**Hand-over after the customer visit: torque limiter with spur gear**

The customer builds guarded machine drives to inch sizes. When the machine jams, gears and shafts break and the line stands for a day. They want a torque limiter that sits on the drive shaft and carries the spur gear. We would sell about 300 a year as a mid-priced product.

**What it must do**
- Let go at 175 in-lb (19.8 Nm), within 10%, in either direction of rotation. Later machines need up to 35 Nm, set on site with hand tools.
- Run at up to 450 rpm.
- On a trip, move something at least 1 mm along the shaft to work the customer's limit switch. The switch roller sits 70 to 80 mm from the shaft centre, on the side away from the machine. Their control latches the first contact and stops the motor.
- Reset by itself when the drive is inched, within a quarter turn.
- Put no end thrust on the shaft. Its bearings can take next to none.

**What it must fit**
- Shaft end: 1 1/8 in diameter, 165 mm long, with a 1/4 in square key along its full length. The limiter may not be longer than the shaft end, and the shaft may not be machined. There is open space beyond the end.
- Gear: 54 teeth, 6 diametral pitch, 14.5° full-depth involute, 1 1/2 in face. It meshes with gears already in the field.
- Mass: under 18 kg, so that one fitter can lift it.

**Surroundings and service**
It runs in a dry indoor hall, behind the machine's fixed guard. Once a year a fitter inspects and greases it, and wants to do so without taking it off the shaft completely.

**Our side**
This goes to our own small machine shop, which makes gears and couplings. Its gear hobs are all metric, and it can't mill hardened steel.

# The design

**What the jam asks for**

At 19.8 Nm the teeth carry 19.8 / 0.1143 = 173 N, and at 35 Nm 306 N. That is little for a 1 1/2 in face. The hard part is a trip torque that stays within 10% while grease ages and surfaces bed in.

A shear pin is cheap but doesn't reset. A friction clutch resets, but if it slips at 450 rpm it turns 19.8 Nm × 47 rad/s = 930 W into heat, and it moves nothing to work the switch. So I choose a detent: balls held in seats by a spring. It lifts a plate when it trips and falls back in when the drive is inched.

**Balls that roll**

Balls fixed in one plate would skid on the other after the trip. I put them loose between two plates with matching seats, so that they roll. Each ball sinks 0.8 mm into each plate, and the moving plate lifts by twice that, 1.6 mm.

I use sixteen 3/8 in balls on a 90 mm circle. A cage keeps them spaced and turns at half the slip, so they meet the next seats after 2 × 360 / 16 = 45°. Uneven spacing would keep the gear timed to the shaft, but could need far more slip to reset. Nobody asked for timing.

**Shallow seats and a stiff spring**

The sliding plate takes its torque from the hub through a spline, and friction there resists the lift. At a friction of 0.12 and a spline radius of 25.5 mm, the drag is 0.12 × 45 × tan(slope) / (25.5 × cos 25°) of the thrust. With 45° seats that is 23%, and a change of grease would use up the whole tolerance. With 11° seats it is under 5%. I take 11.1° at the seated ball and pay for it with a heavy spring force.

The spring is coiled from 12.7 mm wire, 83 mm outside, with 1.5 active turns, at about 509 N/mm. Fitted 4 mm short of its free length it gives 2,030 N, so the balls let go at 2,030 × 0.045 × tan 11.1° = 18 Nm. I estimate 19.7 Nm with the drag of spline and bearings, and set it to 19.8.

So stiff a spring gains 1.6 × 509 = 814 N during the lift, or 40%. On straight flanks the torque would climb by as much after the first movement. I make the flanks convex, with a 38 mm radius, so that they flatten faster than the spring gains force. The torque then peaks with the balls still seated. Below about 15 Nm this no longer quite holds, but the range asked for lies above that.

One more turn of wire would make the setting less sensitive to bedding. It would also bring the hub to about 164 mm of the 165 allowed, so I stay with 1.5 turns and a hub of 148 mm.

**Keeping the thrust off the shaft**

The spring pushes on a nut on the hub's thread. The force runs through sliding plate, balls and drive plate to a flange on the same hub, so the loop closes inside the limiter.

Between drive plate and flange there has to be a bearing. A plain washer at a friction of 0.1 would add 2,030 × 0.1 × 0.033 = 6.7 Nm to the trip torque. I buy a needle thrust bearing, 55 × 78 mm. Radially, the gear unit runs on a bought PTFE-lined bush, 20 mm long, whose middle lies within 1 mm of the middle of the teeth, so the tooth load hardly tips it. At 35 Nm the teeth load the bush with 316 / (55 × 20) = 0.29 MPa, and it slides only after a trip.

**The steel parts**

*Hub.* C45, turned from bar. Its diameters step down from 54.96 at the journal to 54 at the spline, 48 at the thread and 46 at the end, so everything slides on from one side. The spline is metric, module 1.5 with 34 teeth, and is hobbed and induction-hardened. The bore fits the shaft on two 45 mm lands with a chamber between. One cup-point screw bears on the shaft and another clamps the key, so the shaft needs no machining.

*Gear.* C45, turned from a sawn blank. We have no inch hob, so the teeth are end-milled, half the face from each side. The root is 1.25 modules deep with a 2.1 mm fillet. I leave the web solid, because the mass limit allows it and pockets would cost milling time. Six M8 screws hold the gear to the drive plate.

*Drive plate and slide plate.* 16MnCr5, turned, with the seats milled while soft. They are case-hardened to about 60 HRC and ground. Since we can't mill them hard, the seats are finished by spark-sinking. The tapped backs are kept soft.

*Cage plate.* 16MnCr5, 7.5 mm thick, turned, drilled, hardened and ground flat. It fills the space around the balls and leaves only narrow seams for grease to escape.

*Switch plate.* A 165 mm disc, laser-cut from 3 mm mild steel and screwed to the slide plate. It covers the whole band in which the roller may sit.

*Adjusting nut.* C45, turned, with a skirt that guides the spring. After 4.9 mm of tightening the skirt meets the end of the hub's spline. The spring is then 51.1 mm long, and 49.5 mm when tripped, against 44.5 mm solid. The torque there is about 43 Nm. A turn is worth about 7 Nm. A brass-tipped screw locks the nut without marking the thread.

**Order of assembly**

1. Slide the thrust bearing and its washers onto the hub.
2. Press the bush into the drive plate, screw on the gear with thread locker, and slide this unit on.
3. Add the cage, then the balls, with EP grease.
4. Stick the two labels on the slide plate's rim, screw on the switch plate, and put this unit on the spline.
5. Add spring and nut, run the seats in, set the torque on a fixture, and lock the nut.
6. Fit the two set screws, and tighten them on the customer's shaft.

For the yearly service the nut screws right off over the hub's end. Everything behind it follows, and the hub stays on the shaft.

**Check against the brief**

- *19.8 Nm within 10%:* to be tested. I expect 18.8 to 21.1 Nm from well greased to nearly dry. Bedding of 0.2 mm takes off another 0.2 / 4 = 5%. Both at once would give about 17.9 Nm, against a limit of 17.8, so the seats should be run in before the final setting.
- *Either direction:* met; the seats are symmetrical.
- *Up to 35 Nm with hand tools:* the setting is met, since the nut's stop is at about 43 Nm; whether the seats last at 35 Nm is to be tested.
- *450 rpm:* to be tested.
- *Switch travel of 1 mm:* met, with 1.6 mm. The plate drops back every 45° of slip, which takes 17 ms at 450 rpm, so the signal comes in pulses. The latching control is needed, and its response is to be tested.
- *Roller at 70 to 80 mm:* met; the plate's radius is 82.5 mm.
- *Reset within a quarter turn:* to be tested. It takes 45° as long as the balls roll without skidding.
- *No end thrust on the shaft:* met for the spring's force, which stays inside the hub. The limit switch's own light push does reach the shaft during a trip, and so does the jolt of the plate as it lifts and drops back. Whether the shaft's bearings take these is open, and has to be worked out with the customer.
- *Shaft fit and length:* met, with a 28.6 mm bore on the 28.575 mm shaft, and at 148 mm of 165.
- *Gear data:* met, 237.1 mm outside and 38.1 mm wide. Milling from two sides may leave a seam of 0.01 to 0.02 mm in the middle of the teeth.
- *Under 18 kg:* met, at 16.2 kg.
- *Service with the hub in place:* met, but the limit switch must first be moved aside, because the switch plate comes off past it. Taking the nut off also loses the torque setting, and the nut has no scale. How the fitter finds it again to within 10%, or about a quarter turn, must be settled before release.
- *Mid-priced, 300 a year:* not costed. The time for 54 milled tooth gaps and 32 spark-sunk seats on each limiter has to be worked out first.

The weak spot is the seats. The shallow slope needs a high force, and I estimate 2.8 GPa of contact pressure at the top of the flank at the 19.8 Nm setting, against 4.2 GPa for denting. If only half the balls carry, it is 3.6 GPa, and at 35 Nm there would be almost no margin left. How the balls share the load has to be measured before 35 Nm is released; if only half carry, they must be larger. Ratcheting also wears the seats, so the motor must stop soon after a trip. There is no seal, only narrow gaps, which suits a dry hall with yearly greasing and nothing wetter.

design.py (build123d, millimetres) builds the pieces and their assembly, and ends with product, the parts list, where each made piece names the folder of its shop programs. Its other words: bodies: what moves as one, the first standing still; joins: how the copies of a body hold; joints: a tree, each at 0 in the pose drawn; after: joints that move first; holds_by: the pair that keeps a setting, or hand, or load; stops: copies that meet at the end of a range; couples: gears, screws, belts and cables; followers: pushed along until they touch; springs: their two ends; order: each copy with the way it comes from, and how far; show: about six seconds of the product at work; stands: false if it is held, hung or bolted down; mounted: what a wall, door or bench holds; comes_out: pulls right out; planet: wheels on a carrier; part_of: the larger machine; yearly: how many are made in a year; spec: the ratings, loads, sizes and flows of such a product.

FILE: design.py
"""Ball-detent torque limiter with a 54-tooth spur gear, set to 19.8 Nm (175 in-lb)."""
from math import acos, asin, cos, degrees, pi, radians, sin, sqrt, tan

from build123d import *


SEAM, EDGE, LEAD_IN = 0.2, 0.5, 1  # chamfers: between the plates, on other turned edges, on tooth ends and threads
M6_PITCH, M8_PITCH = 1, 1.25
CORNER_R = 0.5  # inside corners of the hardened plates
RELIEF, RELIEF_W = 0.2, 0.45  # groove at the journal's shoulder, narrow so that the thrust washer still centres

# Gear: ANSI B6.1 full-depth involute
GEAR_TEETH, GEAR_MODULE, GEAR_PRESSURE = 54, IN / 6, 14.5
GEAR_D, GEAR_W, GEAR_BORE = (GEAR_TEETH + 2) * GEAR_MODULE, 1.5 * IN, 79.5
GEAR_BACKLASH = 0.15
GEAR_DEDENDUM, GEAR_ROOT_R = 1.25, 2.1  # root fillet for an end mill, sunk to clear the tips of any mate
GEAR_SCREWS, GEAR_SCREW_CIRCLE, GEAR_SCREW_ANGLE = 6, 110, 30
GEAR_SCREW_D, GEAR_SCREW_L, GEAR_HOLE, GEAR_CBORE, GEAR_CBORE_H = 8, 20, 9, 15, 12

# Detent
BALLS, BALL_D, BALL_CIRCLE = 16, 3 / 8 * IN, 90
BALL_SINK = 0.8  # into each plate
SEAT_FLANK_R = 38  # convex: it flattens faster than the spring gains force, so the torque peaks with the balls seated
SEAT_FLOOR_R = 3  # clear of the ball
SEAT_R = sqrt(BALL_SINK * (2 * SEAT_FLANK_R + BALL_D - BALL_SINK))
STROKE = 2 * BALL_SINK

# Plates
BODY_D = 127
DRIVE_L, DRIVE_FLANGE, DRIVE_SLEEVE_D, DRIVE_BORE = 34, 20, 78, 60
DRIVE_D = BODY_D - 0.08  # register in the gear
LIP_BORE, LIP_T = 56, 1.5  # it backs the thrust washer and stops the bush
GEAR_TAP_H, GEAR_CORE_D, GEAR_CORE_H = 11.5, 6.8, 15  # blind, in the soft back
NOTCH_W, NOTCH_L, NOTCH_DEPTH, NOTCH_ANGLE = 6, 6, 5, 56
CAGE_T, CAGE_BORE, CAGE_HOLE, CAGE_GAP = 7.5, 66, 9.7, 0.1
SLIDE_T, SLIDE_BOSS_D, SLIDE_BOSS_L = 13.5, CAGE_BORE - 0.25, 7.5  # the boss centres the cage
POCKET_D, POCKET_H = 85, 8  # spring seat
SWITCH_D, SWITCH_BORE, SWITCH_T = 165, 86, 3
SWITCH_SCREWS, SWITCH_SCREW_CIRCLE = 4, 106
SWITCH_SCREW_D, SWITCH_SCREW_L, SWITCH_HOLE = 4, 8, 4.5
SWITCH_TAP_H, SWITCH_CORE_D, SWITCH_CORE_H = 6.5, 3.3, 9
LABEL_L, LABEL_W, LABEL_T, LABEL_R = 3 * IN, 0.5 * IN, 0.2, 1.5
LABEL_ARC = 360 * LABEL_L / (pi * (BODY_D + LABEL_T))

# Hub
HUB_L, HUB_D, FLANGE_D = 148, 46, 79
FLANGE_T = 13  # it reaches into the gear's bore as a gap seal for the thrust bearing
SHAFT_D, KEY_W = 1.125 * IN, 0.25 * IN  # ANSI B17.1 bore and square key
HUB_BORE, KEYWAY_W = SHAFT_D + 0.025, KEY_W + 0.05  # AGMA 9002 clearance fit on the user's shaft and key
LAND_L, CHAMBER_D = 45, 36  # the bore fits and is keyed at its two ends only
KEY_TOP = sqrt(SHAFT_D**2 - KEY_W**2) / 2 + KEY_W / 2 + 0.13
THRUST_BORE, THRUST_D, WASHER_T, NEEDLE_D, NEEDLE_L, NEEDLES = 55, 78, 1, 3, 8, 30  # AXK 5578 and AS 5578
BUSH_L = 20  # ISO 3547 wrapped bush, lined with PTFE to run dry; it takes its size from its H7 seat
JOURNAL_D = THRUST_BORE - 0.04  # within f7 for the bush and h8 for the thrust bearing
JOURNAL_TO = FLANGE_T + 2 * WASHER_T + NEEDLE_D + LIP_T + BUSH_L
SPLINE_TEETH, SPLINE_MODULE, SPLINE_PRESSURE, SPLINE_PLAY = 34, 1.5, 25, 0.15  # the play lets the balls centre the plate
SPLINE_D, SPLINE_DEDENDUM, SPLINE_FROM, SPLINE_TO = (SPLINE_TEETH + 2) * SPLINE_MODULE, 1.25, 53, 73
SPLINE_MINOR, SPLINE_MAJOR = (SPLINE_TEETH - 1) * SPLINE_MODULE, SPLINE_D + 0.5
THREAD_D, THREAD_PITCH, THREAD_FROM, THREAD_TO = 48, 1.5, 104, 133.5  # M48 x 1.5
SET_SCREW_D, SET_SCREW_L, SET_SCREW_AT = 8, 8, HUB_L - 5.7
SET_SCREW_ANGLE = -90  # one set screw bears on the shaft, square to the open tapped hole
KEY_SCREW_D, KEY_SCREW_AT = 6, 5.5  # the other clamps the key, through the flange

# Spring and nut
SPRING_D, SPRING_WIRE, SPRING_L, SPRING_COILS = 83, 12.7, 56, 1.5
SPRING_FREE = SPRING_L + 4  # 2030 N on 11 degree seats: 18 Nm, and 19.8 with the drag of spline and bearings
NUT_D, NUT_T, SKIRT_D = 79, 12, 55.5
SKIRT_L, SKIRT_BORE, NUT_THREAD_L = 46, 49, 22  # the skirt meets the spline before the spring closes
NUT_HOLES, NUT_HOLE_D, NUT_HOLE_H = 4, 8, 9  # one takes the lock screw, the others a pin spanner
LOCK_L, TIP_D, TIP_OUT, TIP_L = 10, 3.8, 1.9, 3.6  # M8 with a brass tip

# Places along the axis, from the gear's outer face
HUB_X = -9.5
THRUST_X = HUB_X + FLANGE_T
DRIVE_X = THRUST_X + 2 * WASHER_T + NEEDLE_D
RACE_X = DRIVE_X + DRIVE_L
RECESS_X = RACE_X - DRIVE_FLANGE
BALL_X = RACE_X + BALL_D / 2 - BALL_SINK
SLIDE_X = RACE_X + BALL_D - STROKE
SWITCH_X = SLIDE_X + SLIDE_T
LABEL_X = SLIDE_X + (SLIDE_T - LABEL_W) / 2
SPRING_X = SWITCH_X - POCKET_H
NUT_X = SPRING_X + SPRING_L
AXIS_Z = GEAR_D / 2

KEY_TURN, NUT_TURN, SPRING_TURN, RATING_LABEL_TURN, SERVICE_LABEL_TURN = 40, 101, 183, 11, 82

ON_PLANE = (Align.CENTER, Align.CENTER, Align.MIN)
UNDER_PLANE = (Align.CENTER, Align.CENTER, Align.MAX)


def on_axis(x, turn=KEY_TURN):
    return Plane((x, 0, AXIS_Z), x_dir=(0, 0, 1), z_dir=(1, 0, 0)).location * Rot(Z=turn)


def radial(r, z, angle=0):
    """A place on a cylinder, its z pointing outward."""
    return Rot(Z=angle) * Pos(r, 0, z) * Rot(Y=90)


def tooth_gap(module, teeth, pressure, dedendum, backlash=0, root_r=0):
    """The gap between two involute teeth, centred on +x."""
    pitch_r, alpha = module * teeth / 2, radians(pressure)
    base_r, low, high = pitch_r * cos(alpha), pitch_r - dedendum * module, pitch_r + 1.25 * module

    def flank(r):
        roll = acos(min(1, base_r / r))
        half = (pi * module / 2 + backlash) / (2 * pitch_r) + tan(roll) - roll - tan(alpha) + alpha
        return r * cos(half), r * sin(half)

    points = [flank(low + (high - low) * i / 6) for i in range(7)]
    with BuildSketch() as gap:
        with BuildLine():
            Spline(points)
            mirror(about=Plane.XZ)
            for x, y in points[0], points[-1]:
                Line((x, y), (x, -y))
        make_face()
        if root_r:
            fillet(gap.vertices().group_by(Axis.X)[0], root_r)
    return gap.sketch


def gear_gap():
    return tooth_gap(GEAR_MODULE, GEAR_TEETH, GEAR_PRESSURE, GEAR_DEDENDUM, GEAR_BACKLASH, GEAR_ROOT_R)


def spline_bore():
    gap = tooth_gap(SPLINE_MODULE, SPLINE_TEETH, SPLINE_PRESSURE, SPLINE_DEDENDUM)
    with BuildSketch() as bore:
        Circle(SPLINE_MAJOR / 2)
        with PolarLocations(0, SPLINE_TEETH):
            add(gap, mode=Mode.SUBTRACT)
        Circle(SPLINE_MINOR / 2)
    return bore.sketch


def seat_arcs():
    """A seat's flank, which leaves the race without an edge, and its floor: from the rim to the middle."""
    slope = degrees(asin(SEAT_R / (SEAT_FLANK_R + SEAT_FLOOR_R)))
    flank = JernArc((SEAT_R, 0), (-1, 0), SEAT_FLANK_R, slope)
    return flank, JernArc(flank @ 1, flank % 1, SEAT_FLOOR_R, -slope)


def ball_seat():
    """The hollow of one seat, under z = 0."""
    with BuildPart() as seat:
        with BuildSketch(Plane.XZ):
            with BuildLine():
                flank, floor = seat_arcs()
                Polyline(floor @ 1, (0, 0), flank @ 0)
            make_face()
        revolve()
    return seat.part


def make_gear():
    r, bore, recess = GEAR_D / 2, GEAR_BORE / 2, BODY_D / 2
    gap = gear_gap()
    with BuildPart() as gear:
        with BuildSketch(Plane.XZ) as section:
            Polygon((bore, 0), (r, 0), (r, GEAR_W), (recess, GEAR_W), (recess, RECESS_X), (bore, RECESS_X), align=None)
            chamfer(section.vertices().group_by(Axis.X)[-1], LEAD_IN)
        revolve()
        with BuildSketch():
            with PolarLocations(0, GEAR_TEETH):
                add(gap)
        extrude(amount=GEAR_W, mode=Mode.SUBTRACT)
        with Locations(Rot(X=180)), PolarLocations(GEAR_SCREW_CIRCLE / 2, GEAR_SCREWS, GEAR_SCREW_ANGLE):
            CounterBoreHole(GEAR_HOLE / 2, GEAR_CBORE / 2, GEAR_CBORE_H)
    return gear.part


def make_hub():
    bore, neck, ramp = HUB_BORE / 2, HUB_D / 2, (SPLINE_D - HUB_D) / 2
    gap = tooth_gap(SPLINE_MODULE, SPLINE_TEETH, SPLINE_PRESSURE, SPLINE_DEDENDUM, SPLINE_PLAY)
    with BuildPart() as hub:
        with BuildSketch(Plane.XZ) as section:
            Polygon((bore, 0), (FLANGE_D / 2, 0), (FLANGE_D / 2, FLANGE_T), (JOURNAL_D / 2 - RELIEF, FLANGE_T),
                    (JOURNAL_D / 2 - RELIEF, FLANGE_T + RELIEF_W - RELIEF), (JOURNAL_D / 2, FLANGE_T + RELIEF_W),
                    (JOURNAL_D / 2, JOURNAL_TO), (neck, JOURNAL_TO + JOURNAL_D / 2 - neck),
                    (neck, SPLINE_FROM), (SPLINE_D / 2 - LEAD_IN, SPLINE_FROM), (SPLINE_D / 2, SPLINE_FROM + LEAD_IN),
                    (SPLINE_D / 2, SPLINE_TO - ramp), (neck, SPLINE_TO),
                    (neck, THREAD_FROM), (THREAD_D / 2, THREAD_FROM + LEAD_IN),
                    (THREAD_D / 2, THREAD_TO - LEAD_IN), (neck, THREAD_TO),
                    (neck, HUB_L), (bore, HUB_L), align=None)
            levels = section.vertices().group_by(Axis.Y)
            chamfer(levels[0] + levels[-1], EDGE)
        revolve()
        with BuildSketch(Plane.XY.offset(SPLINE_FROM)):
            with PolarLocations(0, SPLINE_TEETH):
                add(gap)
        extrude(amount=SPLINE_TO - SPLINE_FROM, mode=Mode.SUBTRACT)
        with Locations((0, 0, HUB_L / 2)):
            Cylinder(CHAMBER_D / 2, HUB_L - 2 * LAND_L, mode=Mode.SUBTRACT)
        Box(KEY_TOP, KEYWAY_W, HUB_L, align=(Align.MIN, Align.CENTER, Align.MIN), mode=Mode.SUBTRACT)
        with Locations(radial(0, SET_SCREW_AT), radial(0, SET_SCREW_AT, SET_SCREW_ANGLE)):
            Cylinder(SET_SCREW_D / 2, HUB_D, align=ON_PLANE, mode=Mode.SUBTRACT)
        with Locations(radial(0, KEY_SCREW_AT)):
            Cylinder(KEY_SCREW_D / 2, FLANGE_D, align=ON_PLANE, mode=Mode.SUBTRACT)
    return hub.part


def make_drive_plate():
    r, sleeve, bore, lip = DRIVE_D / 2, DRIVE_SLEEVE_D / 2, DRIVE_BORE / 2, LIP_BORE / 2
    shoulder, seat = DRIVE_L - DRIVE_FLANGE, ball_seat()
    with BuildPart() as plate:
        with BuildSketch(Plane.XZ) as section:
            Polygon((lip, 0), (sleeve, 0), (sleeve, shoulder), (r, shoulder), (r, DRIVE_L), (bore, DRIVE_L),
                    (bore, LIP_T), (lip, LIP_T), align=None)
            for corner, size in ((bore, DRIVE_L), LEAD_IN), ((r, DRIVE_L), SEAM), ((r, shoulder), EDGE):
                chamfer(section.vertices().sort_by_distance(corner)[0], size)
            for corner in (sleeve, shoulder), (bore, LIP_T):
                fillet(section.vertices().sort_by_distance(corner)[0], CORNER_R)
        revolve()
        with Locations((0, 0, DRIVE_L)), PolarLocations(BALL_CIRCLE / 2, BALLS):
            add(seat, mode=Mode.SUBTRACT)
        with Locations(Pos(Z=shoulder) * Rot(X=180)), PolarLocations(GEAR_SCREW_CIRCLE / 2, GEAR_SCREWS, GEAR_SCREW_ANGLE):
            CounterBoreHole(GEAR_CORE_D / 2, GEAR_SCREW_D / 2, GEAR_TAP_H, GEAR_CORE_H)
        with BuildSketch(Plane.XY.offset(DRIVE_L)):
            with PolarLocations(BODY_D / 2, 1, NOTCH_ANGLE):
                SlotOverall(2 * NOTCH_DEPTH, NOTCH_W)
        extrude(amount=-NOTCH_L, mode=Mode.SUBTRACT)
    return plate.part


def make_cage_plate():
    with BuildPart() as cage:
        Cylinder(BODY_D / 2, CAGE_T, align=ON_PLANE)
        Hole(CAGE_BORE / 2)
        chamfer(cage.edges().filter_by(GeomType.CIRCLE), SEAM)
        with PolarLocations(BALL_CIRCLE / 2, BALLS):
            Hole(CAGE_HOLE / 2)
    return cage.part


def make_slide_plate():
    seat, bore = ball_seat(), spline_bore()
    with BuildPart() as plate:
        Cylinder(BODY_D / 2, SLIDE_T, align=ON_PLANE)
        chamfer(plate.edges().filter_by(GeomType.CIRCLE), SEAM)
        Cylinder(SLIDE_BOSS_D / 2, SLIDE_BOSS_L, align=UNDER_PLANE)
        fillet(plate.edges(Select.LAST).sort_by(Axis.Z)[-1], CORNER_R)
        chamfer(plate.edges().sort_by(Axis.Z)[0], EDGE)
        with Locations((0, 0, SLIDE_T)):
            Hole(POCKET_D / 2, POCKET_H)
            fillet(plate.edges(Select.LAST).sort_by(Axis.Z)[0], CORNER_R)
            with PolarLocations(SWITCH_SCREW_CIRCLE / 2, SWITCH_SCREWS):
                CounterBoreHole(SWITCH_CORE_D / 2, SWITCH_SCREW_D / 2, SWITCH_TAP_H, SWITCH_CORE_H)
        with Locations(Pos(Z=SLIDE_T - POCKET_H), Pos(Z=-SLIDE_BOSS_L) * Rot(X=180)):
            Cone(SPLINE_MINOR / 2 - EDGE, SPLINE_MAJOR / 2 + EDGE, LEAD_IN, align=UNDER_PLANE, mode=Mode.SUBTRACT)
        extrude(bore, SLIDE_T, both=True, mode=Mode.SUBTRACT)
        with Locations(Rot(X=180)), PolarLocations(BALL_CIRCLE / 2, BALLS):
            add(seat, mode=Mode.SUBTRACT)
    return plate.part


def make_switch_plate():
    with BuildPart() as plate:
        Cylinder(SWITCH_D / 2, SWITCH_T, align=ON_PLANE)
        Hole(SWITCH_BORE / 2)
        with PolarLocations(SWITCH_SCREW_CIRCLE / 2, SWITCH_SCREWS):
            Hole(SWITCH_HOLE / 2)
    return plate.part


def make_spring():
    with BuildPart() as spring:
        Cylinder(SPRING_D / 2, SPRING_L, align=ON_PLANE)
        Hole(SPRING_D / 2 - SPRING_WIRE)
    return spring.part


def make_adjusting_nut():
    with BuildPart() as nut:
        Cylinder(NUT_D / 2, NUT_T, align=ON_PLANE)
        chamfer(nut.edges().filter_by(GeomType.CIRCLE), EDGE)
        Cylinder(SKIRT_D / 2, SKIRT_L, align=UNDER_PLANE)
        with Locations(Pos(Z=-SKIRT_L) * Rot(X=180)):
            CounterBoreHole(THREAD_D / 2, SKIRT_BORE / 2, SKIRT_L + NUT_T - NUT_THREAD_L)
        chamfer(nut.edges().group_by(Axis.Z)[0], LEAD_IN)
        lock, *spanner = [radial(NUT_D / 2, NUT_T / 2, i * 360 / NUT_HOLES) for i in range(NUT_HOLES)]
        with Locations(lock):
            Hole(NUT_HOLE_D / 2, NUT_D / 2)
        with Locations(spanner):
            Hole(NUT_HOLE_D / 2, NUT_HOLE_H)
    return nut.part


def make_label():
    with BuildPart() as label:
        with BuildSketch(Plane.XZ), Locations((BODY_D / 2, 0)):
            Rectangle(LABEL_T, LABEL_W, align=Align.MIN)
        revolve(revolution_arc=LABEL_ARC)
        fillet(label.edges().group_by(SortBy.LENGTH)[0], LABEL_R)
    return label.part


def make_ball():
    with BuildPart() as ball:
        Sphere(BALL_D / 2)
    return ball.part


def make_bush():
    with BuildPart() as bush:
        Cylinder(DRIVE_BORE / 2, BUSH_L, align=ON_PLANE)
        chamfer(bush.edges().filter_by(GeomType.CIRCLE), EDGE)
        Hole(THRUST_BORE / 2)
    return bush.part


def make_thrust_washer():
    with BuildPart() as washer:
        Cylinder(THRUST_D / 2, WASHER_T, align=ON_PLANE)
        Hole(THRUST_BORE / 2)
    return washer.part


def make_thrust_bearing():
    with BuildPart() as bearing:
        Cylinder(THRUST_D / 2, 0.7 * NEEDLE_D)
        Hole(THRUST_BORE / 2)
        with PolarLocations((THRUST_D + THRUST_BORE) / 4, NEEDLES):
            Cylinder(NEEDLE_D / 2, NEEDLE_L, rotation=(0, 90, 0))
    return bearing.part


def socket_screw(d, length, key, socket_h, head_d=0, head_h=0, head_r=0, point=EDGE):
    with BuildPart() as screw:
        Cylinder(d / 2, length, align=UNDER_PLANE)
        chamfer(screw.edges().sort_by(Axis.Z)[0], point)
        if head_d:
            Cylinder(head_d / 2, head_h, align=ON_PLANE)
            fillet(screw.edges().sort_by(Axis.Z)[-1], head_r)
        with BuildSketch(Plane.XY.offset(head_h)):
            RegularPolygon(key / 2, 6, major_radius=False)
        extrude(amount=-socket_h, mode=Mode.SUBTRACT)
    return screw.part


def make_gear_screw():
    return socket_screw(GEAR_SCREW_D, GEAR_SCREW_L, key=6, socket_h=4.4, head_d=13, head_h=8, head_r=0.8)


def make_switch_plate_screw():
    return socket_screw(SWITCH_SCREW_D, SWITCH_SCREW_L, key=2.5, socket_h=1.3, head_d=7.6, head_h=2.2, head_r=1.8)


def cup_screw(d, key, socket_h, cup_d):
    blank = socket_screw(d, SET_SCREW_L, key, socket_h, point=(d - cup_d) / 2 - SEAM)
    with BuildPart() as screw:
        add(blank)
        with Locations((0, 0, -SET_SCREW_L)):
            Cone(cup_d / 2, 0, 0.3 * cup_d, align=ON_PLANE, mode=Mode.SUBTRACT)
    return screw.part


def make_shaft_set_screw():
    return cup_screw(SET_SCREW_D, key=4, socket_h=3, cup_d=5)


def make_key_set_screw():
    return cup_screw(KEY_SCREW_D, key=3, socket_h=3.5, cup_d=3)


def make_lock_screw():
    blank = socket_screw(NUT_HOLE_D, LOCK_L - TIP_OUT, key=4, socket_h=3)
    with BuildPart() as screw:
        add(Pos(Z=LOCK_L) * blank)
        Hole(TIP_D / 2, TIP_L)
    return screw.part


def make_lock_screw_tip():
    with BuildPart() as tip:
        Cylinder(TIP_D / 2, TIP_L, align=ON_PLANE)
    return tip.part


LOCK_PLACE = on_axis(NUT_X, NUT_TURN) * radial(THREAD_D / 2, NUT_T / 2)
SET_SCREW_PLACE = on_axis(HUB_X) * radial(HUB_BORE / 2 + SET_SCREW_L, SET_SCREW_AT, SET_SCREW_ANGLE)
KEY_SCREW_PLACE = on_axis(HUB_X) * radial(KEY_TOP + SET_SCREW_L, KEY_SCREW_AT)

if __name__ == "__main__":
    ball, washer, label = make_ball(), make_thrust_washer(), make_label()
    gear_screw, switch_screw = make_gear_screw(), make_switch_plate_screw()
    ball_places = PolarLocations(BALL_CIRCLE / 2, BALLS)
    gear_holes = PolarLocations(GEAR_SCREW_CIRCLE / 2, GEAR_SCREWS, GEAR_SCREW_ANGLE)
    switch_holes = PolarLocations(SWITCH_SCREW_CIRCLE / 2, SWITCH_SCREWS)
    assembly = Compound(children=[
        on_axis(HUB_X) * make_hub(),  # Hub-1
        SET_SCREW_PLACE * make_shaft_set_screw(),  # Shaft set screw-1
        KEY_SCREW_PLACE * make_key_set_screw(),  # Key set screw-1
        on_axis(THRUST_X) * washer,  # Thrust washer-1
        on_axis((THRUST_X + DRIVE_X) / 2) * make_thrust_bearing(),  # Thrust bearing-1
        on_axis(DRIVE_X - WASHER_T) * washer,  # Thrust washer-2
        on_axis(0) * make_gear(),  # Gear-1
        on_axis(DRIVE_X) * make_drive_plate(),  # Drive plate-1
        on_axis(DRIVE_X + LIP_T) * make_bush(),  # Bush-1
        *[on_axis(GEAR_CBORE_H) * place * Rot(X=180) * gear_screw for place in gear_holes],  # Gear screw
        on_axis(RACE_X + CAGE_GAP) * make_cage_plate(),  # Cage plate-1
        *[on_axis(BALL_X) * place * ball for place in ball_places],  # Ball
        on_axis(SLIDE_X) * make_slide_plate(),  # Slide plate-1
        on_axis(SWITCH_X) * make_switch_plate(),  # Switch plate-1
        *[on_axis(SWITCH_X + SWITCH_T) * place * switch_screw for place in switch_holes],  # Switch plate screw
        on_axis(LABEL_X, RATING_LABEL_TURN) * label,  # Rating label-1
        on_axis(LABEL_X, SERVICE_LABEL_TURN) * label,  # Service label-1
        on_axis(SPRING_X, SPRING_TURN) * make_spring(),  # Spring-1
        on_axis(NUT_X, NUT_TURN) * make_adjusting_nut(),  # Adjusting nut-1
        LOCK_PLACE * make_lock_screw(),  # Lock screw-1
        LOCK_PLACE * make_lock_screw_tip(),  # Lock screw tip-1
    ])


def copies(name, count):
    return [f"{name}-{i + 1}" for i in range(count)]


def cup_screw_entry(d, pitch):
    return {"bought": f"cup-point set screw with locking patch, ISO 4029 M{d} x {SET_SCREW_L}", "material": "steel, 45H",
            "finish": "black steel", "threads": [{"male": True, "d": d, "pitch": pitch, "from": [0, 0, 0], "to": [0, 0, -SET_SCREW_L]}]}


LIGHT, DARK = "#8b897c phosphated steel", "#45443f phosphated steel"
LEFT, RIGHT = [-1, 0, 0], [1, 0, 0]
MAIN_AXIS = {"at": [0, 0, AXIS_Z], "axis": RIGHT}
LOCK_AXIS = Plane(LOCK_PLACE).z_dir
BALL_FRAMES = {i + 1: Plane(on_axis(BALL_X) * place) for i, place in enumerate(PolarLocations(BALL_CIRCLE / 2, BALLS))}
TIGHTEST = 360 * (HUB_X + SPLINE_TO - (SKIRT_BORE - HUB_D) / 2 - LEAD_IN + SKIRT_L - NUT_X) / THREAD_PITCH
NUT_OFF = 360 * (HUB_X + HUB_L + SKIRT_L + LEAD_IN - NUT_X) / THREAD_PITCH
LOCK_OUT = 360 * (NUT_D - THREAD_D) / 2 / M8_PITCH
RESET = 2 * 360 / BALLS  # slip from seat to seat: the cage turns at half the speed
BEARING_STEEL = {"material": "bearing steel 100Cr6", "finish": "ground steel"}
LOCK_UNIT = {"bought": "set screw with brass tip M8 x 10, socket 4"}

product = {
    "name": "Ball-detent torque limiter with spur gear",
    "yearly": 300,
    "pieces": {
        "Gear": {"folder": "gear", "material": "steel C45", "finish": "blackened steel"},
        "Hub": {"folder": "hub", "material": "steel C45", "finish": LIGHT,
                "threads": [{"male": True, "d": THREAD_D, "pitch": THREAD_PITCH,
                             "from": [0, 0, THREAD_FROM], "to": [0, 0, THREAD_TO]}]},
        "Drive plate": {"folder": "drive_plate", "material": "case-hardening steel 16MnCr5", "finish": DARK},
        "Cage plate": {"folder": "cage_plate", "material": "case-hardening steel 16MnCr5", "finish": DARK},
        "Slide plate": {"folder": "slide_plate", "material": "case-hardening steel 16MnCr5", "finish": DARK},
        "Switch plate": {"folder": "switch_plate", "material": "mild steel S235", "finish": DARK},
        "Spring": {"folder": "spring", "material": "spring steel", "finish": "blackened steel"},
        "Adjusting nut": {"folder": "adjusting_nut", "material": "steel C45", "finish": LIGHT,
                          "threads": [{"male": False, "d": THREAD_D, "pitch": THREAD_PITCH,
                                       "from": [0, 0, NUT_T - NUT_THREAD_L], "to": [0, 0, NUT_T]}]},
        "Rating label": {"folder": "label", "material": "aluminium 1050-H14", "finish": "anodised aluminium"},
        "Service label": {"folder": "label", "material": "aluminium 1050-H14", "finish": "#bdb98a anodised aluminium"},
        "Ball": {"bought": f"BALL {BALL_D:g}"},
        "Bush": {"bought": f"wrapped composite bush {THRUST_BORE} x {DRIVE_BORE} x {BUSH_L}", "finish": "tin-plated steel",
                 "material": "mild steel strip with sintered bronze and PTFE lining", "grams": 67},
        "Thrust bearing": {"bought": "needle thrust bearing AXK5578, 55 x 78 x 3", **BEARING_STEEL, "grams": 40},
        "Thrust washer": {"bought": "thrust washer AS5578, 55 x 78 x 1", **BEARING_STEEL, "grams": 18},
        "Gear screw": {"bought": f"ISO4762 M{GEAR_SCREW_D}x{GEAR_SCREW_L}"},
        "Switch plate screw": {"bought": f"ISO7380 M{SWITCH_SCREW_D}x{SWITCH_SCREW_L}"},
        "Shaft set screw": cup_screw_entry(SET_SCREW_D, M8_PITCH),
        "Key set screw": cup_screw_entry(KEY_SCREW_D, M6_PITCH),
        "Lock screw": {**LOCK_UNIT, "material": "steel, 45H", "finish": "black steel", "grams": 2.1,
                       "threads": [{"male": True, "d": NUT_HOLE_D, "pitch": M8_PITCH,
                                    "from": [0, 0, TIP_OUT], "to": [0, 0, LOCK_L]}]},
        "Lock screw tip": {**LOCK_UNIT, "material": "brass", "finish": "brass", "grams": 0.35},
    },
    "bodies": {
        "hub": ["Hub-1", "Shaft set screw-1", "Key set screw-1", "Thrust washer-1"],  # it turns with the machine's shaft
        "needles": ["Thrust bearing-1"],
        "gear": ["Gear-1", "Drive plate-1", "Bush-1", "Thrust washer-2", *copies("Gear screw", GEAR_SCREWS)],
        "cage": ["Cage plate-1"],
        **{f"ball {i}": [f"Ball-{i}"] for i in BALL_FRAMES},
        "slide": ["Slide plate-1", "Switch plate-1", "Rating label-1", "Service label-1",
                  *copies("Switch plate screw", SWITCH_SCREWS)],
        "nut": ["Adjusting nut-1", "Spring-1"],  # the spring only bears on the nut, which may turn without it
        "lock": ["Lock screw-1", "Lock screw tip-1"],
    },
    "joins": [["Bush-1", "Drive plate-1", "press"],
              ["Rating label-1", "Slide plate-1", "glue"], ["Service label-1", "Slide plate-1", "glue"],
              *[[screw, "Drive plate-1", "glue"] for screw in copies("Gear screw", GEAR_SCREWS)],  # thread locker
              *[[screw, "Slide plate-1", "glue"] for screw in copies("Switch plate screw", SWITCH_SCREWS)]],  # thread locker
    "joints": [
        {"name": "slip", "type": "hinge", "on": "hub", "moves": "gear", **MAIN_AXIS,
         "holds_by": ["Ball-1", "Drive plate-1"]},
        {"name": "thrust", "type": "hinge", "on": "hub", "moves": "needles", **MAIN_AXIS},  # rolls on at half the slip
        {"name": "orbit", "type": "hinge", "on": "hub", "moves": "cage", **MAIN_AXIS},
        *[{"name": f"roll {i}", "type": "turn-slide", "on": "cage", "moves": f"ball {i}", "at": frame.origin,
           "axis": RIGHT, "about": frame.x_dir, "range": [0, BALL_SINK]} for i, frame in BALL_FRAMES.items()],
        {"name": "lift", "type": "slide", "on": "hub", "moves": "slide", **MAIN_AXIS, "range": [0, STROKE]},
        {"name": "adjust", "type": "screw", "on": "hub", "moves": "nut", **MAIN_AXIS, "pitch": THREAD_PITCH,
         "range": [TIGHTEST, NUT_OFF], "comes_out": True,  # 7 Nm a turn, 43 Nm at the stop; it screws off for service
         "after": {"lock": 360}, "holds_by": ["Lock screw tip-1", "Hub-1"]},
        {"name": "lock", "type": "screw", "on": "nut", "moves": "lock", "at": LOCK_PLACE.position, "axis": LOCK_AXIS,
         "pitch": M8_PITCH, "range": [0, LOCK_OUT], "comes_out": True},
    ],
    "stops": [{"joint": "lock", "at": 0, "between": ["Lock screw tip-1", "Hub-1"]},
              {"joint": "adjust", "at": TIGHTEST, "between": ["Adjusting nut-1", "Hub-1"]}],
    "couples": [{"follows": "orbit", "drive": "slip", "ratio": 0.5, "between": ["Ball-1", "Drive plate-1"],
                 "friction": True, "planet": True},
                *[{"follows": f"roll {i}.turn", "drive": "slip", "ratio": BALL_CIRCLE / BALL_D / 2,
                   "between": [f"Ball-{i}", "Drive plate-1"], "friction": True, "planet": True} for i in BALL_FRAMES]],
    "followers": [*[{"joint": f"roll {i}.slide", "between": [f"Ball-{i}", "Drive plate-1"], "toward": -1} for i in BALL_FRAMES],
                  {"joint": "lift", "between": ["Slide plate-1", *copies("Ball", BALLS)], "toward": -1}],
    "springs": [{"copy": "Spring-1", "from": ["slide", [SPRING_X, 0, AXIS_Z]], "to": ["nut", [NUT_X, 0, AXIS_Z]]}],
    "order": [  # needles, seats, cage holes and spline are packed with NLGI 2 lithium EP grease, now and at the yearly service
        {"put": ["Hub-1"]},
        *[{"put": [ring], "from": RIGHT, "travel": HUB_L} for ring in ("Thrust washer-1", "Thrust bearing-1", "Thrust washer-2")],
        {"group": "gear unit", "steps": [
            {"put": ["Drive plate-1"]},
            {"put": ["Bush-1"], "from": RIGHT, "travel": 45},
            {"put": ["Gear-1"], "from": LEFT, "travel": 45},
            {"put": copies("Gear screw", GEAR_SCREWS), "from": LEFT, "travel": 45}]},
        {"put": ["@gear unit"], "from": RIGHT, "travel": HUB_L},
        {"put": ["Cage plate-1"], "from": RIGHT, "travel": HUB_L},
        {"put": copies("Ball", BALLS), "from": RIGHT, "travel": HUB_L},
        {"group": "slide unit", "steps": [
            {"put": ["Slide plate-1"]},
            {"put": ["Rating label-1"], "from": [0, -1, 1], "travel": 40},
            {"put": ["Service label-1"], "from": [0, -1, 0], "travel": 40},
            {"put": ["Switch plate-1"], "from": RIGHT, "travel": 20},
            {"put": copies("Switch plate screw", SWITCH_SCREWS), "from": RIGHT, "travel": 20}]},
        {"put": ["@slide unit"], "from": RIGHT, "travel": HUB_L},
        {"put": ["Spring-1"], "from": RIGHT, "travel": HUB_L},
        {"put": ["Adjusting nut-1"], "from": RIGHT, "travel": HUB_L},
        {"put": ["Lock screw-1", "Lock screw tip-1"], "from": LOCK_AXIS, "travel": 20},
        {"put": ["Shaft set screw-1"], "from": Plane(SET_SCREW_PLACE).z_dir, "travel": 20},
        {"put": ["Key set screw-1"], "from": Plane(KEY_SCREW_PLACE).z_dir, "travel": 30},
    ],
    "show": [
        {"move": {"slip": RESET}, "seconds": 1.8},
        {"move": {"slip": 3 * RESET}, "seconds": 1.8},
        {"move": {"lock": 360}, "seconds": 0.3},
        {"move": {"adjust": -360}, "seconds": 1},
        {"move": {"lock": 0}, "seconds": 0.3},
        {"move": {"slip": 5 * RESET}, "seconds": 1.3},
    ],
    "stands": False,
    "mounted": ["Hub-1"],
    "part_of": "guarded machine drive",
    "spec": {
        "size": [HUB_L, GEAR_D, GEAR_D],
        "grams": 16200,
        "mates": [["Hub-1", "keyed hub 1 1/8 in"]],
        "loads": [{"joint": "slip", "newton_metres": 19.8}],
        "work": [{"drive": "slip", "by": "motor", "out": "lift", "travel": STROKE, "rated": 19800}],
    },
}
